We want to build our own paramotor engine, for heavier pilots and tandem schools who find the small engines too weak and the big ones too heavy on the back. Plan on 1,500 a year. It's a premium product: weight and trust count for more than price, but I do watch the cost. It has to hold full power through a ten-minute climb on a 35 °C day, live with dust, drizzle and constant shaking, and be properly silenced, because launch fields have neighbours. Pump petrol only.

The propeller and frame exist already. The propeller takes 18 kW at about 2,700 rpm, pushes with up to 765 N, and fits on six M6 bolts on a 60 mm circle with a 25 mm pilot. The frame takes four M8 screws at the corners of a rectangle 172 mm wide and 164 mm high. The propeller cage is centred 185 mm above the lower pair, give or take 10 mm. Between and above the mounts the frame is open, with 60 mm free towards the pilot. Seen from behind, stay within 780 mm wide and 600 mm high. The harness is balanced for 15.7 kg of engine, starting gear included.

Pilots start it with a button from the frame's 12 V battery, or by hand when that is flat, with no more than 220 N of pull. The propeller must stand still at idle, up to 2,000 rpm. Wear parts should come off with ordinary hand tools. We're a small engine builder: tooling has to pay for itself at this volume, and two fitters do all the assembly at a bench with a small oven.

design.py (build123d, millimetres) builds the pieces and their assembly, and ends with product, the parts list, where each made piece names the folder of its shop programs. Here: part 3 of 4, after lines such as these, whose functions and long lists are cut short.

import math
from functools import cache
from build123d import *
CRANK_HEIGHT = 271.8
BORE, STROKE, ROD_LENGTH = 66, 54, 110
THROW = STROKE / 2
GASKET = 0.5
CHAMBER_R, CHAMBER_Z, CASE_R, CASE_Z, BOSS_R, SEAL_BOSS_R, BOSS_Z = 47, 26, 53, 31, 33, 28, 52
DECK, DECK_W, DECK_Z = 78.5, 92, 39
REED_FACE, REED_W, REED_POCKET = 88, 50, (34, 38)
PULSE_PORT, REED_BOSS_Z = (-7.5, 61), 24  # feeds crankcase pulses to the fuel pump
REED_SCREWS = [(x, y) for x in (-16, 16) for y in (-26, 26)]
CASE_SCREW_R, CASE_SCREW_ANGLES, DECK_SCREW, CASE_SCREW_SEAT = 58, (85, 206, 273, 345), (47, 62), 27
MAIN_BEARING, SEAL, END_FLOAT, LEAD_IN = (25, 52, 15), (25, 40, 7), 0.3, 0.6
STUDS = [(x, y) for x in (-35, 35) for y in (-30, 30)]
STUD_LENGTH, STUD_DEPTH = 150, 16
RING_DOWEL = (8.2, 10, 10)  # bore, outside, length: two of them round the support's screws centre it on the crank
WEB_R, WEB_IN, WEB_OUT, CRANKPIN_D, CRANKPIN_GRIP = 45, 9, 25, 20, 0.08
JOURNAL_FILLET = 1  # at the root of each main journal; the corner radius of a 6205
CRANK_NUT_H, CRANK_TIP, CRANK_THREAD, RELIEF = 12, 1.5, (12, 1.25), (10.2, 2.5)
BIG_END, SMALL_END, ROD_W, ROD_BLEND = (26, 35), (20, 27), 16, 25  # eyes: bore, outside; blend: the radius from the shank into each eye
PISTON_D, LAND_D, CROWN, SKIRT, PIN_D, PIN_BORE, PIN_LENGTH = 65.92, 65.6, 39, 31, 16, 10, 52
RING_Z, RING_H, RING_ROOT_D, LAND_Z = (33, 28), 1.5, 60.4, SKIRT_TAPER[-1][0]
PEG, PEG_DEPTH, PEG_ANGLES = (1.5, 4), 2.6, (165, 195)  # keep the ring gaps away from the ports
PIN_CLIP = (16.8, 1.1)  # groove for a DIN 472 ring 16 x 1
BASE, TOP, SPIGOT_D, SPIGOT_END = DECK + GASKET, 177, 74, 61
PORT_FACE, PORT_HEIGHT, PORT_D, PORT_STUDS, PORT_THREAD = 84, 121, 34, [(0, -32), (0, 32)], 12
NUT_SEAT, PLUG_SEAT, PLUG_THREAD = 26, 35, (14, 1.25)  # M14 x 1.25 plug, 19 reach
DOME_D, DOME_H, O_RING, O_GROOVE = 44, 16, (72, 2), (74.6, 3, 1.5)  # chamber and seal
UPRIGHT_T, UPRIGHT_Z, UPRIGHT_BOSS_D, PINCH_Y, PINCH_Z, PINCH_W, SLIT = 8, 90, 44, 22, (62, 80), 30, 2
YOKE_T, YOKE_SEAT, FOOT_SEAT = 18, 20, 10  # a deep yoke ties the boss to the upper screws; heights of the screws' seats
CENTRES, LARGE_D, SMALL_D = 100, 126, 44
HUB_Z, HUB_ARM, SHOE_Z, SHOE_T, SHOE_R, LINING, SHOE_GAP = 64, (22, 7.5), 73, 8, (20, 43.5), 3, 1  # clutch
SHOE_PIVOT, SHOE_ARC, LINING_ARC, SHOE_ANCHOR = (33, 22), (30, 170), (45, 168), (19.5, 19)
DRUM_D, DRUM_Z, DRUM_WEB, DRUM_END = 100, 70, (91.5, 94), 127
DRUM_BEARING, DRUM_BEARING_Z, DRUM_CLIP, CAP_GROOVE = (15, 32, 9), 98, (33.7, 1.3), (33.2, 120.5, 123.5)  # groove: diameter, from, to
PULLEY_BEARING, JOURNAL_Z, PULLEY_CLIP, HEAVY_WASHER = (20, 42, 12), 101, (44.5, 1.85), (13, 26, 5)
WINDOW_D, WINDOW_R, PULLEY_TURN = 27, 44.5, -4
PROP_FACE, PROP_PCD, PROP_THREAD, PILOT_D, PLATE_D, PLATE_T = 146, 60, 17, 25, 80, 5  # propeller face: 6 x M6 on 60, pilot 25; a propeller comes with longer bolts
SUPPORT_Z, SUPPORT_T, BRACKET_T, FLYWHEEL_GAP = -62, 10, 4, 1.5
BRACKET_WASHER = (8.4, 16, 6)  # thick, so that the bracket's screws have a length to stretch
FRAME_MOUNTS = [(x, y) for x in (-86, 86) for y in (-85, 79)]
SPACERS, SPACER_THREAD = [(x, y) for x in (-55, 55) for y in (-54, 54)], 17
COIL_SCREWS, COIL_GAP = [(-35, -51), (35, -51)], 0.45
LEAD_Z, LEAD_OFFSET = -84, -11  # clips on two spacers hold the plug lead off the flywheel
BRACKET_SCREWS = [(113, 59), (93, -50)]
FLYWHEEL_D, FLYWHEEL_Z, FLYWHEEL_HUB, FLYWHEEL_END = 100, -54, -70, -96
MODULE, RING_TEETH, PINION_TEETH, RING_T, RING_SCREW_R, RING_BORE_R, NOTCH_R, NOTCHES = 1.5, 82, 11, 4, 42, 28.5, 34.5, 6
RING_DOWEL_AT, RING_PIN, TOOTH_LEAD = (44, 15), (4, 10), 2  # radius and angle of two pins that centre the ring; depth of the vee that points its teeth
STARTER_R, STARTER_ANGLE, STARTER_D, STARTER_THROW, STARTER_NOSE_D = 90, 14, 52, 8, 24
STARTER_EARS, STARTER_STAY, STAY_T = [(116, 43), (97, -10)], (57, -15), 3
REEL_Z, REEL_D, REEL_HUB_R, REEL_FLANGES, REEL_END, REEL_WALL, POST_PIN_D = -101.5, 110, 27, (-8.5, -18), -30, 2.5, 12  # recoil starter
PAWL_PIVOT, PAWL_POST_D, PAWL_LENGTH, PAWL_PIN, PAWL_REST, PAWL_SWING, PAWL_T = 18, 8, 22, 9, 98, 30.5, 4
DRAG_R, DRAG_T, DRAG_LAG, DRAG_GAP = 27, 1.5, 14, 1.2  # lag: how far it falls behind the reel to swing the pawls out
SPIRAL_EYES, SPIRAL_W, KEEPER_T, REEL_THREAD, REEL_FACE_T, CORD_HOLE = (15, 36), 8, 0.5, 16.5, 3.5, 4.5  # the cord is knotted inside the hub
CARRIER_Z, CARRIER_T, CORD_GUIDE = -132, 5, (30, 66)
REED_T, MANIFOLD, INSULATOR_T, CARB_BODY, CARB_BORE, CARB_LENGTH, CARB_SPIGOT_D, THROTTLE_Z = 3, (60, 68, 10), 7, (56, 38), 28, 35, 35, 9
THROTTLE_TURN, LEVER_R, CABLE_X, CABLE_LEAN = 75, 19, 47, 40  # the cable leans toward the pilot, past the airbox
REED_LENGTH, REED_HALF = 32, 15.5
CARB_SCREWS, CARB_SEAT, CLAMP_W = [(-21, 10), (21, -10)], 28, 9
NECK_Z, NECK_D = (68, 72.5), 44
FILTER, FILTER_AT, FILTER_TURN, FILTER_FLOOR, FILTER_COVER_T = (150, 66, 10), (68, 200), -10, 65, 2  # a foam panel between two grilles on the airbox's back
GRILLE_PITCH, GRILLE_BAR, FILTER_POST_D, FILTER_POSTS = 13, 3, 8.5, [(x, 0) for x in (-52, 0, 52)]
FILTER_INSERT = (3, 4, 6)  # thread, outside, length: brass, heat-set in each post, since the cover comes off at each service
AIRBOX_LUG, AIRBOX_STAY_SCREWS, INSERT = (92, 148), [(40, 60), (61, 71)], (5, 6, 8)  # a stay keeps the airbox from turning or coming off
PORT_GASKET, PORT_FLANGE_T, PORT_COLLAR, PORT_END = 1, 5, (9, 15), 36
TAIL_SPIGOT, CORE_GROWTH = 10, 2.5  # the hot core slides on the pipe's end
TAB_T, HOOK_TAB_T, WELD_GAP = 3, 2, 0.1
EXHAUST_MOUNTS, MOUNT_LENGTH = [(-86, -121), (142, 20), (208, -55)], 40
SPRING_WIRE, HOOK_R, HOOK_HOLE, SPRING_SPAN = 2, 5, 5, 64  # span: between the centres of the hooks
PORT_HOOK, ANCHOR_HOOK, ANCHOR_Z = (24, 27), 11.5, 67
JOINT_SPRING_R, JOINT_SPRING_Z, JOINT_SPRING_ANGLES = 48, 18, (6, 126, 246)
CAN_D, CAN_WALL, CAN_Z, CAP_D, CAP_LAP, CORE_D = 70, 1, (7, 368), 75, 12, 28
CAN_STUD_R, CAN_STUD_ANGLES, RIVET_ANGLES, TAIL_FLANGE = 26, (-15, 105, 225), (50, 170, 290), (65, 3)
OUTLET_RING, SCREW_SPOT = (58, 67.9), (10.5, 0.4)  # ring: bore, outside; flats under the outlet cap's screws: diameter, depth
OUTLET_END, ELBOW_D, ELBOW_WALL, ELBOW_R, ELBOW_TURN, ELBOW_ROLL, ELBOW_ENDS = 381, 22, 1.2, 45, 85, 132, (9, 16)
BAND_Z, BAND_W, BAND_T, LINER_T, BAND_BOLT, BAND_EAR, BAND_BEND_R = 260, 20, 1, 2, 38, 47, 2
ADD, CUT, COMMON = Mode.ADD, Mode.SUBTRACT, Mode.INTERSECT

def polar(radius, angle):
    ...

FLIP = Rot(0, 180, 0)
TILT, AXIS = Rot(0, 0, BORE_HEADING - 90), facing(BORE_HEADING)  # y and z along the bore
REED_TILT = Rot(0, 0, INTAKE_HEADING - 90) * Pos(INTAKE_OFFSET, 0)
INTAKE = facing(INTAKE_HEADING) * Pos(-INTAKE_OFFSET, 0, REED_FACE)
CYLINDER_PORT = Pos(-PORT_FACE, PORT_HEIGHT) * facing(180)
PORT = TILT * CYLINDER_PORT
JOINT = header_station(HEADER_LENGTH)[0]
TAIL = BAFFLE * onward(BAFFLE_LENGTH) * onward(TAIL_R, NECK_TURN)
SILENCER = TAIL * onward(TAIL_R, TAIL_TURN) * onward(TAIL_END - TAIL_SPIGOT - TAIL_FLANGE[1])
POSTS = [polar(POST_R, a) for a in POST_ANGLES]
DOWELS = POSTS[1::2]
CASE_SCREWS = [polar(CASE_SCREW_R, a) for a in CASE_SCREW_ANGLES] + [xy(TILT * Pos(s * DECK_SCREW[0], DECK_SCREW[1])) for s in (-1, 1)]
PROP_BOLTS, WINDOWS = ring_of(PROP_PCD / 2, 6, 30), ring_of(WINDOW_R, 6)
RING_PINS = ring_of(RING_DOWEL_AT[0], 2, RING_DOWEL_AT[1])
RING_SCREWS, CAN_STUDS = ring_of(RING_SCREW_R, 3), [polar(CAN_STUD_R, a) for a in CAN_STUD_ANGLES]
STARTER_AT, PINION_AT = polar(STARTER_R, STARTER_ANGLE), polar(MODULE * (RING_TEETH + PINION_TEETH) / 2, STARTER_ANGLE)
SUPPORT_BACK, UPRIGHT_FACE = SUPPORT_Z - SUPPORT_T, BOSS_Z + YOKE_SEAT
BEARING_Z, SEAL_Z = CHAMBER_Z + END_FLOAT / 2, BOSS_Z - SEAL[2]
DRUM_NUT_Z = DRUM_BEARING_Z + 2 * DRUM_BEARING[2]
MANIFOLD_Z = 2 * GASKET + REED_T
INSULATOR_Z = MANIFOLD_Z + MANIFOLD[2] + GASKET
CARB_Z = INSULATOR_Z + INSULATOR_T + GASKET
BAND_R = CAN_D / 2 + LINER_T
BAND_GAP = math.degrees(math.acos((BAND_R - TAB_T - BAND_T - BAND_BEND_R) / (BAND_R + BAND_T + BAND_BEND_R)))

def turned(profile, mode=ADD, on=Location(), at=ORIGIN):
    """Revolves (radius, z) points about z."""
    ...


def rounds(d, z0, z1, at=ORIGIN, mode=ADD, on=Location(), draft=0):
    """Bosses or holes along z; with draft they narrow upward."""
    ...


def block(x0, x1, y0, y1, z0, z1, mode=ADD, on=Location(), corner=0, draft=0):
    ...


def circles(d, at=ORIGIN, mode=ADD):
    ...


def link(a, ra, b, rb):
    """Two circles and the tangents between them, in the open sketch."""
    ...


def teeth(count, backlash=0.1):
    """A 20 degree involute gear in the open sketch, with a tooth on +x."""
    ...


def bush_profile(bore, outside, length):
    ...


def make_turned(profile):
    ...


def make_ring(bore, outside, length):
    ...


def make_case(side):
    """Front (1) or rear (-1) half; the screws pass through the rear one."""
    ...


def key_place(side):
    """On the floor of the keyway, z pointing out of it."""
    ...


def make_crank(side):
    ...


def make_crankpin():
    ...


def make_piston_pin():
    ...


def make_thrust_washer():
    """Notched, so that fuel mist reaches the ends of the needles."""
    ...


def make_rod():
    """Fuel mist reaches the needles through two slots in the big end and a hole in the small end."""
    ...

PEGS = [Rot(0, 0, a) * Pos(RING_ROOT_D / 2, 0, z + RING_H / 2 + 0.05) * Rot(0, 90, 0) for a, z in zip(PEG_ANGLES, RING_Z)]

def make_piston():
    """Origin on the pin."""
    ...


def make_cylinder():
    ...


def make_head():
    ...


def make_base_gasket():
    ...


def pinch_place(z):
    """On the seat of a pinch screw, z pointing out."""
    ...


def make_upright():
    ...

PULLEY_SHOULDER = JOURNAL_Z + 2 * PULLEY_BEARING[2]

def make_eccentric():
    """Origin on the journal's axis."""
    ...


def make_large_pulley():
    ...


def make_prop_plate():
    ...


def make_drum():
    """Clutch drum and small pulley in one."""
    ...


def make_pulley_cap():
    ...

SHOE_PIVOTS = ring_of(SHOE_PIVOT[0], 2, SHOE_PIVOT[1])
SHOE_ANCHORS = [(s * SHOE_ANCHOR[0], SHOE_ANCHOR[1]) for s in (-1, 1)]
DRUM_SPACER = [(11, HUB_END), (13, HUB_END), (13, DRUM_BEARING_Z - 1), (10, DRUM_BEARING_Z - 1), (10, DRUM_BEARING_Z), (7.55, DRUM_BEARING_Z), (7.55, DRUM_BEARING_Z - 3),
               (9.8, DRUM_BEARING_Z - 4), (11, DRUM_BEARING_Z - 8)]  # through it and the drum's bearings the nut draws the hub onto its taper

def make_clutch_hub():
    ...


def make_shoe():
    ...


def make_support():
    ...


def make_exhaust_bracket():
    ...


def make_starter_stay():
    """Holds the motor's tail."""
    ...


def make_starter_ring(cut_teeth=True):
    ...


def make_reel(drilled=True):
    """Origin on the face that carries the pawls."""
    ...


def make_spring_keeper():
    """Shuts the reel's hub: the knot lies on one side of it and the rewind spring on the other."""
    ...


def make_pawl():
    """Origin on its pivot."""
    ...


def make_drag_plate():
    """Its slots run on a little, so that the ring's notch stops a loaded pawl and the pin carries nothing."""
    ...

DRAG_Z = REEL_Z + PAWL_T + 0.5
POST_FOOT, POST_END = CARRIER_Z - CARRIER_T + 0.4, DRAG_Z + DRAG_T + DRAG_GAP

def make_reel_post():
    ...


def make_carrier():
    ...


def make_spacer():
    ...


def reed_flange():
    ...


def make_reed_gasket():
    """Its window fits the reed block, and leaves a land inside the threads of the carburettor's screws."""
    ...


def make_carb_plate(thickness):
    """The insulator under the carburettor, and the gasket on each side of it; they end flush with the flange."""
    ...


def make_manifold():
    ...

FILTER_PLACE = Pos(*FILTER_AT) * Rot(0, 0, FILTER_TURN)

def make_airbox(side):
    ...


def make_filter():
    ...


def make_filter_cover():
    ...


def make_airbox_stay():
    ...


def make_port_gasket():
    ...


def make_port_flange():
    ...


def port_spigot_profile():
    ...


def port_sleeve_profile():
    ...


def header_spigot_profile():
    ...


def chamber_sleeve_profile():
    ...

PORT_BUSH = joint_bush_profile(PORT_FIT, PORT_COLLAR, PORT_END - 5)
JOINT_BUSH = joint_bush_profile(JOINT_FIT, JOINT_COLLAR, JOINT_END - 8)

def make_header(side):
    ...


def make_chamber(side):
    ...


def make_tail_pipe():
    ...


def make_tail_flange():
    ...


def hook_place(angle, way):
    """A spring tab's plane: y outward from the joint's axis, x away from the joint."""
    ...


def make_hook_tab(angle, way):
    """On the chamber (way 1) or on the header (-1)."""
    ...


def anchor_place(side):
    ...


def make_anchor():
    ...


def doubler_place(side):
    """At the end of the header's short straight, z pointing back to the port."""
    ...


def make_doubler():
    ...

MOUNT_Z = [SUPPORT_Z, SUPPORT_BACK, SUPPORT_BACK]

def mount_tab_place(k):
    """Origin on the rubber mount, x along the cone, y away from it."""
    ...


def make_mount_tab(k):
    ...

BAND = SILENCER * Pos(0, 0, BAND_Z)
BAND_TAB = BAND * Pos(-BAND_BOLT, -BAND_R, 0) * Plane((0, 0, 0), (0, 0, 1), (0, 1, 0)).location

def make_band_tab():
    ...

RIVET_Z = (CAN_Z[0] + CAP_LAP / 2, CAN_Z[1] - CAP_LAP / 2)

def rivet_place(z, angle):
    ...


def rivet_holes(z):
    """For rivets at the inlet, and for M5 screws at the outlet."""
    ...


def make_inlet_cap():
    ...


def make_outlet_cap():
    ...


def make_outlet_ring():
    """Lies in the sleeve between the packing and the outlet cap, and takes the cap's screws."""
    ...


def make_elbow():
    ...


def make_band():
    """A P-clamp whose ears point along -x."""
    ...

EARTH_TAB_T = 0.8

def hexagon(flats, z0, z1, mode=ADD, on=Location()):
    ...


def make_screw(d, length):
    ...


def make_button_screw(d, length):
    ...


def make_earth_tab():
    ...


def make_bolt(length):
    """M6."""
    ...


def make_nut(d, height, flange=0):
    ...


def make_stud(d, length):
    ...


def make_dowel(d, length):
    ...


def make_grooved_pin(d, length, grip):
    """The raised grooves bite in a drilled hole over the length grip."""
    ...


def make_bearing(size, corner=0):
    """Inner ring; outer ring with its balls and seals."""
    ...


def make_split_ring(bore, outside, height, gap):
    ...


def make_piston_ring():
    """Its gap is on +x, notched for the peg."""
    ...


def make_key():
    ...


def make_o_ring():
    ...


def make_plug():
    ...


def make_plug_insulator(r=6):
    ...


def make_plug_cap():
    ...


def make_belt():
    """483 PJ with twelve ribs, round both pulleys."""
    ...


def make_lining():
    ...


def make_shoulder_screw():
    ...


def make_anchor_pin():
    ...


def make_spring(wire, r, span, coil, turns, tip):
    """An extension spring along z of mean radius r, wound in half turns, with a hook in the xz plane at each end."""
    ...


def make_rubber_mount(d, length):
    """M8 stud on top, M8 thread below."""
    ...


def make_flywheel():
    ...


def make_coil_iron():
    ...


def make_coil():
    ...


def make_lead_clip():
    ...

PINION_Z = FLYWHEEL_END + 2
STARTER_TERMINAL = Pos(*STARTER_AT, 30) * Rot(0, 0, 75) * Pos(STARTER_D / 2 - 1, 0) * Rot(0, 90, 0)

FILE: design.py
def make_starter():
    """Geared motor: nose and flange on the support, tail in the stay. The frame's fused battery leads go on its stud and under one of its bolts."""
    with BuildPart() as motor:
        with BuildSketch(Plane.XY.offset(SUPPORT_Z)):
            for ear in STARTER_EARS:
                link(STARTER_AT, STARTER_D / 2 + 2, ear, 7)
            link(STARTER_AT, 22, PINION_AT, 14)
            link((84, 0), 6, (73, -19), 5)
            circles(6.6, STARTER_EARS, CUT)
            circles(4, [(73, -19)], CUT)
        extrude(amount=8)
        r = STARTER_D / 2
        turned([(0, SUPPORT_Z), (r, SUPPORT_Z), (r, UPRIGHT_FACE - 14), (r - 2, UPRIGHT_FACE - 12), (r - 2, UPRIGHT_FACE - 3), (r - 4, UPRIGHT_FACE - 1), (11, UPRIGHT_FACE - 1), (11, UPRIGHT_FACE + 4), (10, UPRIGHT_FACE + 5), (0, UPRIGHT_FACE + 5)], on=Pos(*STARTER_AT))
        rounds(STARTER_NOSE_D, PINION_Z + 8, SUPPORT_Z, [PINION_AT])
        rounds(5, 0, 8, on=STARTER_TERMINAL)
        rounds(8.1, PINION_Z, SUPPORT_Z - 4, [PINION_AT], CUT)
        rounds(14, SUPPORT_Z - 7 - STARTER_THROW, SUPPORT_Z - 4, [PINION_AT], CUT)
    return motor.part


def make_pinion():
    with BuildPart() as pinion:
        with BuildSketch(Plane.XY.offset(PINION_Z)):
            teeth(PINION_TEETH, 0.5)
        extrude(amount=8)
        turned([(7, 0), (11, 0), (11, TOOTH_LEAD)], CUT, Pos(0, 0, PINION_Z))
        rounds(8, PINION_Z, SUPPORT_Z - 4)
        rounds(13, SUPPORT_Z - 7, SUPPORT_Z - 4)
    return pinion.part


def make_spiral():
    """The rewind spring, with an eye at each end."""
    near, far, turns = SPIRAL_EYES[0] + 2.45, SPIRAL_EYES[1] - 2.45, 10
    with BuildPart() as spring:
        with BuildSketch():
            with BuildLine():
                edges = [Spline(*[polar(near + (far - near) * k / (12 * turns) + t, 30 * k) for k in range(12 * turns + 1)]) for t in (-0.25, 0.25)]
                for end in (0, 1):
                    Line(edges[0] @ end, edges[1] @ end)
            make_face()
            circles(5.1, [(x, 0) for x in SPIRAL_EYES])
            circles(4.1, [(x, 0) for x in SPIRAL_EYES], CUT)
        extrude(amount=SPIRAL_W)
    return spring.part


def make_wave_washer():
    """Bowed 0.2 higher than its gap."""
    with BuildPart() as washer:
        with BuildSketch(Plane.XZ):
            with BuildLine():
                faces = [ThreePointArc((-8, z - 0.15), (0, z + DRAG_GAP), (8, z - 0.15)) for z in (0, 0.2)]
                for end in (0, 1):
                    Line(faces[0] @ end, faces[1] @ end)
            make_face()
        extrude(amount=8, both=True)
        turned(bush_profile(8.4, 15, 3), COMMON, Pos(0, 0, -1))
    return washer.part


def make_cord_guide():
    with BuildPart() as eye:
        turned([(0, -13), (3, -13), (3, 0), (6, 0), (6, 2), (3, 7), (0, 7)])
        with Locations(Pos(0, 0, 13) * Rot(90, 0, 0)):
            Torus(5.5, 2.5)
    return eye.part


def make_handle():
    with BuildPart() as handle:
        turned([(0, 0), (6, 0), (9, 24), (0, 24)])
        rounds(18, -40, 40, on=Pos(0, 0, 28) * Rot(0, 90, 0))
        fillet(handle.edges().filter_by(GeomType.CIRCLE).filter_by(lambda e: abs(e.arc_center.X) > 30), 5)
        rounds(4.2, 0, 40, mode=CUT)
    return handle.part


REED_LEAN = math.degrees(math.atan((REED_HALF - 2) / REED_LENGTH))

def petal_place(way):
    """At the root of a pair of petals, z out of the block's face, x toward the tip."""
    return Rot(0, 0, 90 - 90 * way) * Pos(REED_HALF, 0, 0) * Rot(0, 90 + REED_LEAN, 0)


def make_reed_block():
    with BuildPart() as reed:
        with BuildSketch():
            reed_flange()
        extrude(amount=REED_T)
        for half, nose, width, mode in ((REED_HALF, 2, REED_POCKET[1] - 3, ADD), (REED_HALF - 3, 0.5, REED_POCKET[1] - 8, CUT)):
            with BuildSketch(Plane.XZ):
                Polygon((-half, REED_T), (-half, 0), (-nose, 3 * (mode == CUT) - REED_LENGTH), (nose, 3 * (mode == CUT) - REED_LENGTH), (half, 0), (half, REED_T), align=None)
            extrude(amount=width / 2, both=True, mode=mode)
        for way in (1, -1):
            for y in (-14.5, 1.5):
                block(9, 30, y, y + 13, -3.5, 1, CUT, petal_place(way))
    return reed.part


def make_petals():
    with BuildPart() as petals:
        block(4, 33, -16.5, 16.5, 0, 0.4, corner=2)
        block(9, 34, -0.4, 0.4, 0, 0.4, CUT)
    return petals.part


THROTTLE = Pos(0, 0, THROTTLE_Z) * Rot(0, -90, 0)
CABLE = Pos(-CABLE_X, 0, THROTTLE_Z) * Rot(CABLE_LEAN, 0, 0) * Pos(0, 2 - LEVER_R, 0)  # z along the cable, which is square to the lever at half throttle
LEVER_TIP = polar(LEVER_R, 270 - CABLE_LEAN - THROTTLE_TURN / 2)
FUEL_NIPPLE, PULSE_NIPPLE = (Pos(x, -24, z) * Rot(90, 0, 0) for x, z in ((10, 22), (0, 14)))

def make_carburettor():
    w, h = CARB_BODY[0] / 2, CARB_BODY[1] / 2
    with BuildPart() as carb:
        block(-w, w, -h, h, 0, CARB_LENGTH, corner=5)
        for way in (1, -1):  # pump and metering covers
            cover = Pos(-3, way * h, CARB_LENGTH / 2) * Rot(-90 * way, 0, 0)
            block(-25, 25, -CARB_LENGTH / 2, CARB_LENGTH / 2, 0, 6, on=cover, corner=5)
            rounds(7, 6, 8.5, [(x, z) for x in (-20, 20) for z in (-12.5, 12.5)], on=cover)
            rounds(8, 6, 7.5, [(-10, -12)], on=cover)
            block(-13, -6, -2, 12, 6, 7.5, on=cover, corner=3)
        r = CARB_SPIGOT_D / 2
        turned([(0, 0), (r, 0), (r, 11), (r + 0.6, 11.5), (r + 0.6, 13), (r - 0.5, 14), (0, 14)], on=Pos(0, 0, CARB_LENGTH))  # beaded spigot
        block(-6, CABLE_X - w + 1, -6, 24, 24, 26.5, on=CABLE)  # cable bracket and its adjuster
        rounds(7, 21, 54, on=CABLE)
        rounds(2, 21, 54, mode=CUT, on=CABLE)
        for nipple in (FUEL_NIPPLE, PULSE_NIPPLE):
            rounds(5, 0, 12, on=nipple)
            rounds(2.5, 0, 12, mode=CUT, on=nipple)
        rounds(CARB_BORE, 0, CARB_LENGTH + 14, mode=CUT)
        rounds(6.6, 0, CARB_LENGTH, CARB_SCREWS, CUT)
        rounds(11, CARB_SEAT, CARB_LENGTH, CARB_SCREWS, CUT)
        rounds(6.1, -22, 29, mode=CUT, on=THROTTLE)
    return carb.part


def make_hose_barb():
    with BuildPart() as barb:
        turned([(0, -5), (2.5, -5), (2.5, 0), (2.1, 4), (2.1, 9), (2.6, 9), (2, 13), (0, 13)])
        hexagon(8, 0, 4)
        rounds(2.5, -5, 13, mode=CUT)
    return barb.part


def make_throttle():
    """Butterfly, shaft, return spring and lever."""
    with BuildPart() as throttle:
        rounds(CARB_BORE - 0.3, THROTTLE_Z - 0.5, THROTTLE_Z + 0.5)
        rounds(6, -21.9, 40, on=THROTTLE)
        rounds(12, 28.1, 37, on=THROTTLE)
        with BuildSketch(Plane(THROTTLE * Pos(0, 0, 37))):
            link((0, 0), 6.5, LEVER_TIP, 4)
        extrude(amount=3.5)
        rounds(6, 40, CABLE_X + 3, [LEVER_TIP], on=THROTTLE)  # swivel for the cable's nipple
    return throttle.part


def make_intake_sleeve():
    r, (near, far), start = NECK_D / 2, NECK_Z, CARB_Z + CARB_LENGTH
    bore = CARB_SPIGOT_D / 2 - 0.15
    return make_turned([(bore, start), (bore + 3.15, start), (bore + 3.15, near - 1.5), (r + 2, near - 1.5), (r + 2, near), (r + 0.5, near), (r + 0.5, far), (r + 2, far), (r - 1, far + 4), (bore, far + 4),
                        (bore, start + 14), (bore + 0.6, start + 13), (bore + 0.6, start + 11.5), (bore, start + 11)])


def make_hose_clamp():
    with BuildPart() as clamp:
        turned(bush_profile(CARB_SPIGOT_D + 5.3, CARB_SPIGOT_D + 6.7, CLAMP_W))
        rounds(CLAMP_W - 0.5, -11, 11, on=Pos(-CARB_SPIGOT_D / 2 - 7, 0, CLAMP_W / 2) * Rot(90, 0, 0))
    return clamp.part


def make_can():
    with BuildPart() as can:
        turned(bush_profile(CAN_D - 2 * CAN_WALL, CAN_D, CAN_Z[1] - CAN_Z[0]), on=Pos(0, 0, CAN_Z[0]))
        for z in RIVET_Z:
            rivet_holes(z)
    return can.part


def make_core():
    start, end = CAN_Z[0] - 2, OUTLET_END - 2 - CORE_GROWTH
    with BuildPart() as core:
        turned(bush_profile(CORE_D - 1.6, CORE_D, end - start), on=Pos(0, 0, start))
        for turn in (0, 1):
            rounds(8, -CORE_D, CORE_D, [(-z - 10 * turn, 0) for z in range(30, 350, 20)], CUT, Rot(0, 0, 90 * turn) * Rot(0, 90, 0))
    return core.part


def make_rivet():
    grip = (CAP_D - CAN_D) / 2 + CAN_WALL + 0.15
    return make_turned([(0.9, 1.3), (2.5, 1.1), (4, 0.3), (4, 0), (2, 0), (2, -grip), (2.8, -grip - 0.1), (2.8, -grip - 2), (0.9, -grip - 2.5)])


def make_liner():
    """Rubber strip with a bead along each edge of the band."""
    r, w = CAN_D / 2, BAND_W / 2
    with BuildPart() as liner:
        with BuildSketch(Plane(Rot(0, 0, -80) * Plane.XZ.location)):
            half = [(r, w + 3), (BAND_R + 2, w + 3), (BAND_R + 2, w + 0.2), (BAND_R + 0.3, w + 0.2)]
            Polygon(*half, *[(x, -z) for x, z in half[::-1]], align=None)
        revolve(axis=Axis.Z, revolution_arc=340 - BAND_GAP)
    return liner.part


if __name__ == "__main__":
    E = Pos(0, 0, CRANK_HEIGHT) * Rot(90, 0, 0)  # the engine frame in the room
    up = lambda z, at=(0, 0): E * Pos(*at, z)
    down = lambda z, at=(0, 0): E * Pos(*at, z) * FLIP
    sides, crank, bore, intake, port, joint, can = (E, E * FLIP), E * TILT, E * AXIS, E * INTAKE, E * PORT, E * JOINT, E * SILENCER
    cranks, big_end, piston = (crank, crank * FLIP), crank * Pos(0, THROW), bore * Pos(0, 0, THROW + ROD_LENGTH)
    head, prop, pin_axis = bore * Pos(0, 0, TOP), E * Pos(0, CENTRES) * Rot(0, 0, PULLEY_TURN), piston * Rot(90, 0, 0)
    plug, upright, ring = head * Pos(0, 0, PLUG_SEAT), up(BOSS_Z), E * Rot(0, 0, STARTER_ANGLE)
    halves = [E * Rot(0, 0, a) for a in (0, 180)]
    pawls = [h * Pos(PAWL_PIVOT, 0, REEL_Z + 0.2) * Rot(0, 0, PAWL_REST) for h in halves]
    pinion = E * Pos(*PINION_AT) * Rot(0, 0, STARTER_ANGLE)
    reed, carb, guide = intake * Pos(0, 0, GASKET), intake * Pos(0, 0, CARB_Z), up(CARRIER_Z, CORD_GUIDE)
    barb = E * REED_TILT * Pos(*PULSE_PORT, -REED_BOSS_Z) * FLIP
    elbow = can * Pos(0, 0, OUTLET_END - 4) * Rot(0, 0, ELBOW_ROLL)
    tray = E * FILTER_PLACE * Pos(0, 0, -FILTER_FLOOR) * FLIP
    band_bolt, handle = E * BAND_TAB, guide * Pos(0, 2.5, 13) * Rot(-90, 0, 0)
    bracket_back, carrier_back = SUPPORT_BACK - BRACKET_T, CARRIER_Z - CARRIER_T
    clutches = [crank * Rot(0, 0, a) for a in (0, 180)]
    clutch_springs = [h * Pos(-SHOE_ANCHOR[0], 0, SHOE_Z + SHOE_T + 5.1) * Rot(90, 0, 0) for h in clutches]
    hook_seat = math.sqrt((HOOK_R - SPRING_WIRE / 2) ** 2 - (HOOK_HOLE / 2) ** 2)
    port_springs = [port * Plane((Vector(*a) + Vector(*b)) / 2, (Vector(*b) - Vector(*a)).cross(Vector(0, -x, 0)), Vector(*b) - Vector(*a)).location
                    for y in (PORT_HOOK[1], -PORT_HOOK[1]) for x in (1, -1)
                    for a, b in [((x * PORT_HOOK[0], y, PORT_GASKET + hook_seat), (x * ANCHOR_HOOK, y, ANCHOR_Z + TAB_T - hook_seat))]]
    joint_springs = [joint * Rot(0, 0, a) * Pos(JOINT_SPRING_R, 0, JOINT_SPRING_Z) * Rot(0, 0, 90) for a in JOINT_SPRING_ANGLES]
    rivets, outlet_screws = ([can * rivet_place(z, a) for a in RIVET_ANGLES] for z in RIVET_Z)

    main_inner, main_outer = make_bearing(MAIN_BEARING, JOURNAL_FILLET)
    drum_inner, drum_outer = make_bearing(DRUM_BEARING)
    pulley_inner, pulley_outer = make_bearing(PULLEY_BEARING)
    copper_nut, crank_nut, lock_nut = make_nut(8, 8, flange=17), make_nut(12, CRANK_NUT_H), make_nut(6, 6)
    m8_washer, heavy_washer, carb_gasket, doubler = make_ring(8.4, 16, 1.6), make_ring(*HEAVY_WASHER), make_carb_plate(GASKET), make_doubler()
    exhaust_spring = make_spring(SPRING_WIRE, HOOK_R, SPRING_SPAN + 0.06, 42, 17, 7)
    clutch_spring = make_spring(1.6, 3.2, 2 * SHOE_ANCHOR[1] - 1.96, 22, 11, 2)
    dowel, key, washer, rivet = make_dowel(5, 14), make_key(), make_thrust_washer(), make_rivet()
    seal = make_ring(SEAL[0], SEAL[1] + 0.25, SEAL[2])  # press allowance of DIN 3760
    piston_ring, pin_clip = make_piston_ring(), make_split_ring(13.4, PIN_CLIP[0], 1, 4)
    shoe, lining, shoulder_screw, anchor_pin, pawl, pawl_pin = make_shoe(), make_lining(), make_shoulder_screw(), make_anchor_pin(), make_pawl(), make_grooved_pin(3, 6, PAWL_T)
    spacer, reed_gasket, petals, anchor, chamber_hook = make_spacer(), make_reed_gasket(), make_petals(), make_anchor(), make_hook_tab(JOINT_SPRING_ANGLES[0], 1)
    frame_mount, exhaust_mount = make_rubber_mount(30, 30), make_rubber_mount(25, MOUNT_LENGTH)

    assembly = Compound(children=[
        sides[0] * make_case(1),  # Front case-1
        sides[1] * make_case(-1),  # Rear case-1
        *[up(-7.5, p) * dowel for p in DOWELS],  # Case dowel
        *[down(-CASE_SCREW_SEAT, p) * make_screw(6, 40) for p in CASE_SCREWS],  # Case screw
        *[s * Pos(0, 0, SEAL_Z) * seal for s in sides],  # Crank seal
        *[s * Pos(0, 0, BEARING_Z) * main_inner for s in sides],  # Main bearing inner
        *[s * Pos(0, 0, BEARING_Z) * main_outer for s in sides],  # Main bearing outer
        cranks[0] * make_crank(1),  # Front crank-1
        cranks[1] * make_crank(-1),  # Rear crank-1
        big_end * Pos(0, 0, -WEB_OUT) * make_crankpin(),  # Crankpin-1
        *[c * Pos(0, THROW, WEB_IN - 0.85) * washer for c in cranks],  # Thrust washer
        big_end * Pos(0, 0, -ROD_W / 2) * make_ring(CRANKPIN_D + 0.03, BIG_END[0] - 0.03, ROD_W),  # Big end cage-1
        big_end * make_rod(),  # Connecting rod-1
        pin_axis * Pos(0, 0, -10) * make_ring(PIN_D + 0.03, SMALL_END[0] - 0.03, 20),  # Small end cage-1
        piston * make_piston(),  # Piston-1
        *[piston * p * Pos(0, 0, -PEG_DEPTH) * make_grooved_pin(*PEG, PEG_DEPTH) for p in PEGS],  # Ring peg
        *[piston * Pos(0, 0, z + 0.05) * Rot(0, 0, a) * piston_ring for z, a in zip(RING_Z, PEG_ANGLES)],  # Piston ring
        pin_axis * Pos(0, 0, -PIN_LENGTH / 2) * make_piston_pin(),  # Piston pin-1
        *[pin_axis * way * Pos(0, 0, PIN_LENGTH / 2 + 0.15) * pin_clip for way in (Location(), FLIP)],  # Pin clip
        *[bore * Pos(*p, DECK - STUD_DEPTH + STUD_LENGTH) * make_stud(8, STUD_LENGTH) for p in STUDS],  # Cylinder stud
        bore * Pos(0, 0, DECK) * make_base_gasket(),  # Base gasket-1
        crank * make_cylinder(),  # Cylinder-1
        head * Pos(0, 0, O_GROOVE[2] / 2) * make_o_ring(),  # Head seal-1
        head * make_head(),  # Cylinder head-1
        *[head * Pos(*p, NUT_SEAT) * copper_nut for p in STUDS],  # Head nut
        plug * make_plug(),  # Spark plug-1
        plug * make_plug_insulator(),  # Plug insulator-1
        plug * make_plug_cap(),  # Plug cap-1
        *[intake * Pos(0, 0, z) * reed_gasket for z in (0, GASKET + REED_T)],  # Reed gasket
        reed * make_reed_block(),  # Reed block-1
        *[reed * petal_place(way) * petals for way in (1, -1)],  # Reed petals
        intake * Pos(0, 0, MANIFOLD_Z) * make_manifold(),  # Intake flange-1
        *[intake * Pos(*p, MANIFOLD_Z + MANIFOLD[2]) * make_screw(5, 25) for p in REED_SCREWS],  # Intake screw
        *[intake * Pos(0, 0, z - GASKET) * carb_gasket for z in (INSULATOR_Z, CARB_Z)],  # Carburettor gasket
        intake * Pos(0, 0, INSULATOR_Z) * make_carb_plate(INSULATOR_T),  # Carburettor insulator-1
        carb * make_carburettor(),  # Carburettor-1
        carb * make_throttle(),  # Throttle-1
        barb * make_hose_barb(),  # Pulse barb-1
        *[carb * Pos(*p, CARB_SEAT) * make_screw(6, 45) for p in CARB_SCREWS],  # Carburettor screw
        intake * make_intake_sleeve(),  # Intake sleeve-1
        carb * Pos(0, 0, CARB_LENGTH + 0.25) * make_hose_clamp(),  # Hose clamp-1
        sides[0] * make_airbox(1),  # Airbox front-1
        sides[1] * make_airbox(-1),  # Airbox rear-1
        tray * make_filter(),  # Air filter-1
        tray * Pos(0, 0, FILTER[2]) * make_filter_cover(),  # Filter cover-1
        *[tray * Pos(*p, FILTER[2]) * make_ring(*FILTER_INSERT[:2], -FILTER_INSERT[2]) for p in FILTER_POSTS],  # Filter insert
        *[tray * Pos(*p, FILTER[2] + FILTER_COVER_T) * make_button_screw(3, 8) for p in FILTER_POSTS],  # Filter screw
        down(SUPPORT_BACK, AIRBOX_LUG) * make_turned(bush_profile(*INSERT[:2], -INSERT[2])),  # Airbox insert-1
        up(SUPPORT_BACK - STAY_T) * make_airbox_stay(),  # Airbox stay-1
        down(SUPPORT_BACK - STAY_T, AIRBOX_LUG) * make_button_screw(5, 10),  # Airbox screw-1
        *[down(SUPPORT_BACK - STAY_T, p) * make_screw(6, 12) for p in AIRBOX_STAY_SCREWS],  # Airbox stay screw
        *[up(SUPPORT_Z - RING_DOWEL[2] / 2, p) * make_ring(*RING_DOWEL) for p in DOWELS],  # Support dowel
        up(SUPPORT_BACK) * make_support(),  # Engine support-1
        *[down(SUPPORT_BACK, p) * make_screw(8, 30) for p in POSTS],  # Support screw
        *[up(SUPPORT_BACK - 30, p) * frame_mount for p in FRAME_MOUNTS],  # Frame mount
        up(bracket_back) * make_exhaust_bracket(),  # Exhaust bracket-1

        *[down(bracket_back, p) * make_ring(*BRACKET_WASHER) for p in BRACKET_SCREWS + EXHAUST_MOUNTS[1:]],  # Bracket washer
        *[down(bracket_back - BRACKET_WASHER[2], p) * make_screw(8, 20) for p in BRACKET_SCREWS],  # Bracket screw
        *[c * key_place(side) * key for c, side in zip(cranks, (1, -1))],  # Key
        E * make_flywheel(),  # Flywheel-1
        down(FLYWHEEL_HUB) * heavy_washer,  # Flywheel washer-1
        down(FLYWHEEL_HUB - HEAVY_WASHER[2]) * crank_nut,  # Crank nut-2
        up(SUPPORT_BACK) * make_coil_iron(),  # Coil iron-1
        up(SUPPORT_BACK) * make_coil(),  # Ignition coil-1
        *[down(SUPPORT_BACK - 8, p) * make_screw(5, 16) for p in COIL_SCREWS],  # Coil screw

        ring * Pos(0, 0, FLYWHEEL_END - RING_T) * make_starter_ring(),  # Starter ring-1
        *[ring * Pos(*p, FLYWHEEL_END - RING_T) * make_dowel(*RING_PIN) for p in RING_PINS],  # Ring pin
        *[ring * Pos(*p, FLYWHEEL_END - RING_T) * FLIP * make_screw(6, 16) for p in RING_SCREWS],  # Ring screw
        E * make_starter(),  # Starter motor-1
        pinion * make_pinion(),  # Starter pinion-1
        up(SUPPORT_Z + 8, STARTER_EARS[0]) * Rot(0, 0, 40) * make_earth_tab(),  # Earth tab-1
        *[up(SUPPORT_Z + 8 + t, p) * make_bolt(16) for p, t in zip(STARTER_EARS, (EARTH_TAB_T, 0))],  # Starter bolt
        *[up(CARRIER_Z, p) * spacer for p in SPACERS],  # Starter spacer
        *[up(SUPPORT_Z, p) * make_screw(6, 20) for p in SPACERS],  # Spacer screw
        *[up(LEAD_Z, p) * make_lead_clip() for p in SPACERS[:2]],  # Lead clip
        up(carrier_back) * make_carrier(),  # Starter carrier-1
        *[down(carrier_back, p) * make_screw(6, 20) for p in SPACERS],  # Carrier screw
        E * make_reel_post(),  # Reel post-1
        *[p * make_ring(5.3, 15, 1.2) for p in (down(carrier_back), up(POST_END))],  # Post washer
        *[p * make_button_screw(5, 16) for p in (down(carrier_back - 1.2), up(POST_END + 1.2))],  # Post screw
        up(carrier_back, (SPIRAL_EYES[0], 0)) * make_grooved_pin(4, 14, CARRIER_T),  # Spring pin-1
        up(CARRIER_Z + 1) * make_spiral(),  # Rewind spring-1
        up(REEL_Z + REEL_FLANGES[1] - REEL_WALL - KEEPER_T) * make_spring_keeper(),  # Spring keeper-1
        up(REEL_Z) * make_reel(),  # Starter reel-1
        up(REEL_Z + REEL_FLANGES[1] + 0.7) * make_ring(2 * REEL_HUB_R + 0.6, REEL_D - 14, 5.6),  # Starter cord-1
        *[p * pawl for p in pawls],  # Pawl
        *[p * Pos(PAWL_PIN, 0) * pawl_pin for p in pawls],  # Pawl pin
        up(DRAG_Z) * make_drag_plate(),  # Drag plate-1
        up(DRAG_Z + DRAG_T - 0.1) * make_wave_washer(),  # Wave washer-1
        guide * make_cord_guide(),  # Cord guide-1
        down(carrier_back, CORD_GUIDE) * lock_nut,  # Guide nut-1
        handle * make_handle(),  # Starter handle-1
        upright * make_upright(),  # Upright-1
        up(UPRIGHT_FACE) * make_starter_stay(),  # Starter stay-1
        *[up(UPRIGHT_FACE + t, p) * make_screw(8, 40) for p, t in zip(POSTS, (STAY_T, 0))],  # Yoke screw
        *[up(BOSS_Z + FOOT_SEAT, p) * make_screw(8, 25) for p in POSTS[2:]],  # Upright screw
        up(UPRIGHT_FACE + STAY_T, STARTER_STAY) * make_bolt(12),  # Stay bolt-1
        *[upright * pinch_place(z) * make_screw(6, 25) for z in PINCH_Z],  # Pinch screw
        crank * make_clutch_hub(),  # Clutch hub-1
        crank * make_turned(DRUM_SPACER),  # Drum spacer-1
        *[h * Pos(0, 0, SHOE_Z + 0.1) * shoe for h in clutches],  # Clutch shoe
        *[h * Pos(0, 0, SHOE_Z + 0.1) * lining for h in clutches],  # Shoe lining
        *[crank * Pos(*p, SHOE_Z + SHOE_T + 0.3) * m8_washer for p in SHOE_PIVOTS],  # Shoe washer
        *[crank * Pos(*p, SHOE_Z) * shoulder_screw for p in SHOE_PIVOTS],  # Shoe pivot
        *[h * Pos(*p, SHOE_Z + 0.1) * anchor_pin for h in clutches for p in SHOE_ANCHORS],  # Anchor pin
        *[p * clutch_spring for p in clutch_springs],  # Clutch spring
        E * make_drum(),  # Clutch drum-1
        *[up(DRUM_BEARING_Z + k * DRUM_BEARING[2]) * drum_inner for k in (0, 1)],  # Drum bearing inner
        *[up(DRUM_BEARING_Z + k * DRUM_BEARING[2]) * drum_outer for k in (0, 1)],  # Drum bearing outer
        up(DRUM_NUT_Z + 0.05) * make_split_ring(28, DRUM_CLIP[0], 1.2, 7),  # Drum circlip-1
        up(DRUM_NUT_Z) * crank_nut,  # Crank nut-1
        up(DRUM_END) * make_pulley_cap(),  # Pulley cap-1
        up(0, (0, CENTRES)) * make_eccentric(),  # Eccentric shaft-1
        prop * make_large_pulley(),  # Large pulley-1
        *[prop * Pos(0, 0, JOURNAL_Z + k * PULLEY_BEARING[2]) * pulley_inner for k in (0, 1)],  # Pulley bearing inner
        *[prop * Pos(0, 0, JOURNAL_Z + k * PULLEY_BEARING[2]) * pulley_outer for k in (0, 1)],  # Pulley bearing outer
        prop * Pos(0, 0, JOURNAL_Z - 1.8) * make_split_ring(37, PULLEY_CLIP[0], 1.75, 9),  # Pulley circlip-1
        prop * Pos(0, 0, PULLEY_SHOULDER) * heavy_washer,  # Pulley washer-1
        prop * Pos(0, 0, PULLEY_SHOULDER + HEAVY_WASHER[2]) * make_screw(12, 30),  # Pulley screw-1
        E * make_belt(),  # Belt-1
        prop * Pos(0, 0, PROP_FACE) * make_prop_plate(),  # Propeller plate-1
        *[prop * Pos(*p, PROP_FACE + PLATE_T) * make_screw(6, 20) for p in PROP_BOLTS],  # Propeller bolt
        *[port * Pos(*p, 16) * make_stud(8, 27) for p in PORT_STUDS],  # Port stud
        port * make_port_gasket(),  # Port gasket-1
        port * Pos(0, 0, PORT_GASKET) * make_port_flange(),  # Port flange-1
        port * make_turned(port_spigot_profile()),  # Port spigot-1
        *[port * Pos(*p, PORT_GASKET + PORT_FLANGE_T) * copper_nut for p in PORT_STUDS],  # Port nut
        port * make_turned(PORT_BUSH),  # Port bush-1
        port * make_turned(port_sleeve_profile()),  # Port sleeve-1
        sides[0] * make_header(1),  # Header front-1
        sides[1] * make_header(-1),  # Header rear-1
        *[E * anchor_place(side) * anchor for side in (1, -1)],  # Spring anchor
        *[E * doubler_place(side) * doubler for side in (1, -1)],  # Header doubler
        E * hook_place(JOINT_SPRING_ANGLES[0], -1) * make_hook_tab(JOINT_SPRING_ANGLES[0], -1),  # Top hook tab-1
        E * hook_place(JOINT_SPRING_ANGLES[1], -1) * make_hook_tab(JOINT_SPRING_ANGLES[1], -1),  # Front hook tab-1
        E * hook_place(JOINT_SPRING_ANGLES[2], -1) * make_hook_tab(JOINT_SPRING_ANGLES[2], -1),  # Rear hook tab-1
        joint * make_turned(header_spigot_profile()),  # Header spigot-1
        joint * make_turned(JOINT_BUSH),  # Joint bush-1
        joint * make_turned(chamber_sleeve_profile()),  # Chamber sleeve-1
        sides[0] * make_chamber(1),  # Chamber front-1
        sides[1] * make_chamber(-1),  # Chamber rear-1
        *[E * hook_place(a, 1) * chamber_hook for a in JOINT_SPRING_ANGLES],  # Chamber hook tab
        E * mount_tab_place(0) * make_mount_tab(0),  # Lower mount tab-1
        E * mount_tab_place(1) * make_mount_tab(1),  # Upper mount tab-1
        E * mount_tab_place(2) * make_mount_tab(2),  # Outer mount tab-1
        E * BAND_TAB * make_band_tab(),  # Band tab-1
        E * TAIL * Rot(0, 0, 180) * make_tail_pipe(),  # Tail pipe-1
        can * make_tail_flange(),  # Tail flange-1
        *[p * exhaust_spring for p in port_springs + joint_springs],  # Exhaust spring
        *[up(z, p) * exhaust_mount for p, z in zip(EXHAUST_MOUNTS, MOUNT_Z)],  # Exhaust mount
        *[up(z + MOUNT_LENGTH + TAB_T, p) * copper_nut for p, z in zip(EXHAUST_MOUNTS, MOUNT_Z)],  # Mount nut
        down(SUPPORT_BACK, EXHAUST_MOUNTS[0]) * make_screw(8, 20),  # Lower mount screw-1
        *[down(bracket_back - BRACKET_WASHER[2], p) * make_screw(8, 20) for p in EXHAUST_MOUNTS[1:]],  # Mount screw
        can * make_inlet_cap(),  # Inlet cap-1
        *[can * Pos(*p, CAN_Z[0]) * make_screw(6, 20) for p in CAN_STUDS],  # Silencer screw
        *[can * Pos(*p, -1.6) * make_ring(6.4, 12, 1.6) for p in CAN_STUDS],  # Silencer washer
        *[can * Pos(*p, -1.6) * FLIP * lock_nut for p in CAN_STUDS],  # Silencer nut
        can * make_can(),  # Silencer sleeve-1
        can * make_core(),  # Silencer core-1
        can * Pos(0, 0, CAN_Z[0] + CAP_LAP) * make_ring(CORE_D - 1, CAN_D - CAN_WALL, CAN_Z[1] - CAN_Z[0] - 2 * CAP_LAP),  # Silencer packing-1
        can * make_outlet_ring(),  # Outlet ring-1
        can * make_outlet_cap(),  # Outlet cap-1
        elbow * make_elbow(),  # Outlet elbow-1
        *[p * rivet for p in rivets],  # Rivet
        *[p * Pos(0, 0, -SCREW_SPOT[1]) * make_button_screw(5, 10) for p in outlet_screws],  # Outlet screw
        E * BAND * make_liner(),  # Band liner-1
        E * BAND * make_band(),  # Silencer band-1
        band_bolt * Pos(0, 0, -BAND_T) * FLIP * make_screw(6, 12),  # Band screw-1
        band_bolt * Pos(0, 0, TAB_T + BAND_T) * lock_nut,  # Band nut-1
    ])

    def point(place, x=0, y=0, z=0):
        return [round(v, 3) for v in (place * Pos(x, y, z)).position]

    def way(place, x=0, y=0, z=1):
        return [round(v, 5) for v in (place * Pos(x, y, z)).position - place.position]

    def copies(name, *numbers):
        return [f"{name}-{n}" for n in numbers or (1,)]

    def every(name, count):
        return copies(name, *range(1, count + 1))

    def one_each(*names):
        return [f"{name}-1" for name in names]

    def put(names, direction=None, travel=60, **more):
        names = names if isinstance(names, list) else [names if names[0] == "@" or names[-1].isdigit() else names + "-1"]
        return {"put": names, **({"from": direction, "travel": travel} if direction else {}), **more}

    def hinge(name, on, place, **more):
        return {"name": name, "type": "hinge", "on": on, "moves": name, "at": point(place), "axis": way(place), **more}

    def thread(male, d, pitch, z0, z1, place=Location()):
        return {"male": male, "d": d, "pitch": pitch, "from": point(place, z=z0), "to": point(place, z=z1)}

    def bought(name, material, finish, grams, **more):
        return {"bought": name, "material": material, "finish": finish, "grams": grams, **more}

    FRONT, REAR, BORE_WAY, INTAKE_WAY, PORT_WAY, JOINT_WAY, CAN_WAY = way(E), way(E, z=-1), way(bore), way(intake), way(port), way(joint), way(can)
    CAST, BAR, STEEL, DRAWN, HARD, TITANIUM = "aluminium A356", "aluminium 6061-T6", "mild steel S235", "steel DC01", "case-hardening steel 16MnCr5", "titanium grade 2"
    BLACK, PIPE, ORANGE, DYED, COPPER = "#161616 paint", "#3b383c paint", "#f47a12 anodised", "#121212 anodised", "copper"
    made = {
        "Front case": (CAST, BLACK), "Rear case": (CAST, BLACK), "Front crank": ("alloy steel 42CrMo4", "steel"), "Rear crank": ("alloy steel 42CrMo4", "steel"),
        "Crankpin": (HARD, "steel"), "Thrust washer": ("phosphor bronze", "bronze"), "Connecting rod": (HARD, COPPER), "Piston": (CAST, "aluminium"), "Piston pin": (HARD, "steel"),
        "Base gasket": ("card", "#4a5a50 plastic"), "Cylinder": (CAST, "aluminium"), "Cylinder head": (CAST, "#57514f paint"),
        "Reed gasket": ("card", "#4a5a50 plastic"), "Carburettor gasket": ("card", "#4a5a50 plastic"), "Intake flange": (BAR, ORANGE),
        "Airbox front": ("PP", "#3c3c3e plastic"), "Airbox rear": ("PP", "#3c3c3e plastic"), "Air filter": ("foam", "#303030 plastic"), "Filter cover": ("PP", "#3c3c3e plastic"), "Airbox stay": (BAR, DYED),
        "Carburettor insulator": ("phenolic laminate", "#4a1f14 plastic"), "Spring keeper": ("stainless steel 304", "stainless steel"), "Drum spacer": ("steel C45", "blackened steel"),
        "Flywheel washer": ("alloy steel 42CrMo4", "blackened steel"), "Header doubler": (DRAWN, PIPE),
        "Engine support": (BAR, DYED), "Exhaust bracket": (BAR, DYED), "Starter ring": ("steel C45", "blackened steel"), "Starter spacer": (BAR, ORANGE), "Starter carrier": (BAR, DYED),
        "Reel post": ("free-cutting steel 11SMnPb30", "zinc steel"), "Starter reel": ("PA6-GF30", "black plastic"), "Pawl": ("steel C45", "blackened steel"), "Drag plate": ("stainless steel 304", "stainless steel"),
        "Upright": (CAST, BLACK), "Starter stay": (STEEL, "#2b2a28 paint"), "Clutch hub": ("steel C45", "blackened steel"), "Clutch shoe": (STEEL, "zinc steel"),
        "Clutch drum": ("steel C45", "blackened steel"), "Pulley cap": ("PA6", "#2a2a2a plastic"), "Eccentric shaft": ("alloy steel 42CrMo4", "blackened steel"),
        "Large pulley": (BAR, DYED), "Pulley washer": ("alloy steel 42CrMo4", "blackened steel"), "Propeller plate": (BAR, ORANGE),
        "Port gasket": ("copper", COPPER), "Port flange": (STEEL, PIPE), "Port spigot": (STEEL, PIPE), "Port bush": ("phosphor bronze", "bronze"), "Port sleeve": (STEEL, PIPE),
        "Header front": (DRAWN, PIPE), "Header rear": (DRAWN, PIPE), "Spring anchor": (STEEL, PIPE), "Top hook tab": (STEEL, PIPE), "Front hook tab": (STEEL, PIPE), "Rear hook tab": (STEEL, PIPE),
        "Header spigot": (STEEL, PIPE), "Joint bush": ("phosphor bronze", "bronze"), "Chamber sleeve": (TITANIUM, PIPE), "Chamber front": (TITANIUM, PIPE), "Chamber rear": (TITANIUM, PIPE),
        "Chamber hook tab": (TITANIUM, PIPE), "Lower mount tab": (TITANIUM, PIPE), "Upper mount tab": (TITANIUM, PIPE), "Outer mount tab": (TITANIUM, PIPE), "Band tab": (TITANIUM, PIPE),
        "Tail pipe": (TITANIUM, PIPE), "Tail flange": (TITANIUM, PIPE), "Inlet cap": (BAR, "aluminium"), "Outlet ring": (BAR, "aluminium"), "Outlet cap": (BAR, "aluminium"), "Outlet elbow": ("aluminium 6063-T6", "aluminium"),
        "Silencer band": ("stainless steel 304", "stainless steel"),
    }
    pieces = {name: {"folder": name.lower().replace(" ", "_"), "material": material, "finish": finish} for name, (material, finish) in made.items()}
    pieces["Flywheel washer"]["folder"] = pieces["Pulley washer"]["folder"]

    pieces.update({name: {"bought": size} for size, names in {
        "ISO2338 5x14": ["Case dowel"], "ISO2338 4x10": ["Ring pin"], "ROD M8x27": ["Port stud"], "ISO7380 M3x8": ["Filter screw"], "INSERT M3x6": ["Filter insert"], "INSERT M5x8": ["Airbox insert"],
        "ISO7380 M5x10": ["Airbox screw", "Outlet screw"], "ISO7380 M5x16": ["Post screw"], "ISO4762 M5x16": ["Coil screw"], "ISO4762 M5x25": ["Intake screw"], "ISO4762 M6x12": ["Band screw", "Airbox stay screw"], "ISO4762 M6x16": ["Ring screw"],
        "ISO4762 M6x20": ["Spacer screw", "Carrier screw", "Propeller bolt", "Silencer screw"], "ISO4762 M6x25": ["Pinch screw"], "ISO4762 M6x40": ["Case screw"], "ISO4762 M6x45": ["Carburettor screw"],
        "ISO4762 M8x20": ["Bracket screw", "Mount screw", "Lower mount screw"], "ISO4762 M8x25": ["Upright screw"], "ISO4762 M8x30": ["Support screw"], "ISO4762 M8x40": ["Yoke screw"], "ISO4762 M12x30": ["Pulley screw"], "ISO4017 M6x16": ["Starter bolt"], "ISO4017 M6x12": ["Stay bolt"],
        "ISO7089 M6": ["Silencer washer"], "ISO7089 M8": ["Shoe washer"], "ORING 72x2": ["Head seal"],
        # Main and pulley bearings have C4 play and go into the heated aluminium with retaining compound; the main bearings are open
        "BEARING 6205": ["Main bearing inner", "Main bearing outer"],
        "BEARING 6002": ["Drum bearing inner", "Drum bearing outer"],  # each drum bearing is of type 2RS with C3 play: greased for life, and sealed against the linings' dust
        "BEARING 6004": ["Pulley bearing inner", "Pulley bearing outer"],  # each pulley bearing is of type 2RS: greased for life, with a rubber seal on both sides
    }.items() for name in names})
    for name, finish in (("Stay bolt", "blackened steel"), ("Propeller bolt", "zinc steel"), ("Silencer screw", "zinc steel"), ("Port stud", "blackened steel")):
        pieces[name]["finish"] = finish

    for name, place in (("Front case", AXIS), ("Rear case", FLIP * AXIS)):
        pieces[name]["threads"] = [thread(False, 8, 1.25, DECK, DECK - STUD_DEPTH - 2, place * Pos(*p)) for p in STUDS if (p[1] > 0) == (name == "Front case")]
    pieces["Cylinder"]["threads"] = [thread(False, 8, 1.25, 0, -PORT_THREAD, CYLINDER_PORT * Pos(*p)) for p in PORT_STUDS]
    pieces["Head seal"]["material"] = "rubber FKM"
    pieces.update({name: bought("serrated flange lock nut DIN 6923 M8, coppered", "steel", COPPER, 7, threads=[thread(False, 8, 1.25, 0, 8)]) for name in ("Head nut", "Port nut", "Mount nut")})
    pieces.update({name: bought("all-metal lock nut DIN 980 M6", "steel", "zinc steel", 2.5, threads=[thread(False, 6, 1, 0, 6)]) for name in ("Silencer nut", "Band nut", "Guide nut")})
    plug_unit, reed_unit, carb_unit = "spark plug M14 x 1.25, 19 reach", "V reed valve, 4 petals", "diaphragm carburettor 28 mm with throttle return spring"
    coil_unit, starter_unit = "CDI magneto ignition coil, earthed through its iron, with kill terminal", "geared starter motor 12 V 400 W, sprung pinion 11 teeth module 1.5"
    pieces.update({
        "Crank nut": bought("all-metal lock nut DIN 980 M12 x 1.25", "steel", "zinc steel", 18, threads=[thread(False, *CRANK_THREAD, 0, CRANK_NUT_H)]),
        "Cylinder stud": bought("double-end stud M8 x 150, class 10.9, plain shank", "alloy steel 42CrMo4", "blackened steel", 55,
                                threads=[thread(True, 8, 1.25, 0, -22), thread(True, 8, 1.25, STUD_DEPTH - STUD_LENGTH, -STUD_LENGTH)]),
        "Support dowel": bought("hollow dowel 10 x 8.2 x 10", "steel", "steel", 2),
        "Bracket washer": bought("spacer washer 8.4 x 16 x 6", "steel", "zinc steel", 7),
        "Earth tab": bought("earth tab M6, bent 90 degrees", "brass", "brass", 1.2),
        "Ring peg": bought("grooved pin DIN 1473 1.5 x 4", "steel", "steel", 0.055),
        "Pawl pin": bought("grooved pin DIN 1474 3 x 6", "steel", "steel", 0.3),
        "Spring pin": bought("grooved pin DIN 1474 4 x 14", "steel", "steel", 1.4),
        "Wave washer": bought("curved spring washer 8.4 x 15 x 0.2, free height 2, 10 N at 1.2", "spring steel", "steel", 0.2, flexible=True),
        "Lead clip": bought("stand-off cable clip 14 / 6", "PA6", "black plastic", 0.5),
        "Crank seal": bought("shaft seal 25 x 40 x 7", "rubber FKM", "black rubber", 8),
        "Big end cage": bought("needle roller cage 20 x 26 x 16", "bearing steel 100Cr6", "steel", 16),
        "Small end cage": bought("needle roller cage 16 x 20 x 20", "bearing steel 100Cr6", "steel", 11),
        "Piston ring": bought("piston ring 66 x 1.5, chromed, notched for a peg", "cast iron", "steel", 5, flexible=True),
        "Pin clip": bought("circlip DIN 472 16 x 1", "spring steel", "blackened steel", 0.6, flexible=True),
        "Drum circlip": bought("circlip DIN 472 32 x 1.2", "spring steel", "blackened steel", 2, flexible=True),
        "Pulley circlip": bought("circlip DIN 472 42 x 1.75", "spring steel", "blackened steel", 5, flexible=True),
        "Spark plug": bought(plug_unit, "steel", "steel", 35, threads=[thread(True, *PLUG_THREAD, 0, -19)]),
        "Plug insulator": bought(plug_unit, "ceramic", "white plastic", 15),
        "Plug cap": bought("spark plug cap, 90 degrees, 5 kilohm", "silicone", "black rubber", 25),
        "Reed block": bought(reed_unit, "PA6-GF30", "black plastic", 30),
        "Reed petals": bought(reed_unit, "carbon fibre", "#333333 plastic", 1, flexible=True),
        "Carburettor": bought(carb_unit, "aluminium A380", "aluminium", 200),
        "Throttle": bought(carb_unit, "brass", "brass", 25),
        "Pulse barb": bought("hose barb M5 for 4 mm hose", "brass", "brass", 3, threads=[thread(True, 5, 0.8, 0, -5)]),
        "Intake sleeve": bought("carburettor sleeve 35 / 44", "rubber NBR", "black rubber", 15),
        "Hose clamp": bought("worm-drive hose clamp DIN 3017 32-50, 9 wide", "stainless steel 304", "blackened steel", 15),
        "Frame mount": bought("rubber mount 30 x 30, stud M8 x 10, thread M8", "rubber NR", "black rubber", 45, threads=[thread(True, 8, 1.25, 30, 30 + SUPPORT_T), thread(False, 8, 1.25, 0, 12)]),
        "Exhaust mount": bought("rubber mount 25 x 40, stud M8 x 13, thread M8", "silicone", "black rubber", 40, threads=[thread(True, 8, 1.25, MOUNT_LENGTH, MOUNT_LENGTH + 13), thread(False, 8, 1.25, 0, 12)]),
        "Key": bought("parallel key DIN 6885 A 5 x 5 x 10", "steel C45", "steel", 2),
        "Flywheel": bought("magneto flywheel 100 mm, cast-in steel hub with keyed 1:5 taper", "aluminium A380", "aluminium", 520,
                           threads=[thread(False, 6, 1, FLYWHEEL_END, FLYWHEEL_END + 13, Rot(0, 0, STARTER_ANGLE) * Pos(*p)) for p in RING_SCREWS]),
        "Coil iron": bought(coil_unit, "steel", "#d0d0ce paint", 110),
        "Ignition coil": bought(coil_unit, "PBT-GF30", "#2a2022 plastic", 70),
        "Starter motor": bought(starter_unit, "aluminium A380", "aluminium", 700),
        "Starter pinion": bought(starter_unit, "steel", "steel", 30),
        "Post washer": bought("large washer ISO 7093 M5", "steel", "zinc steel", 1.5),
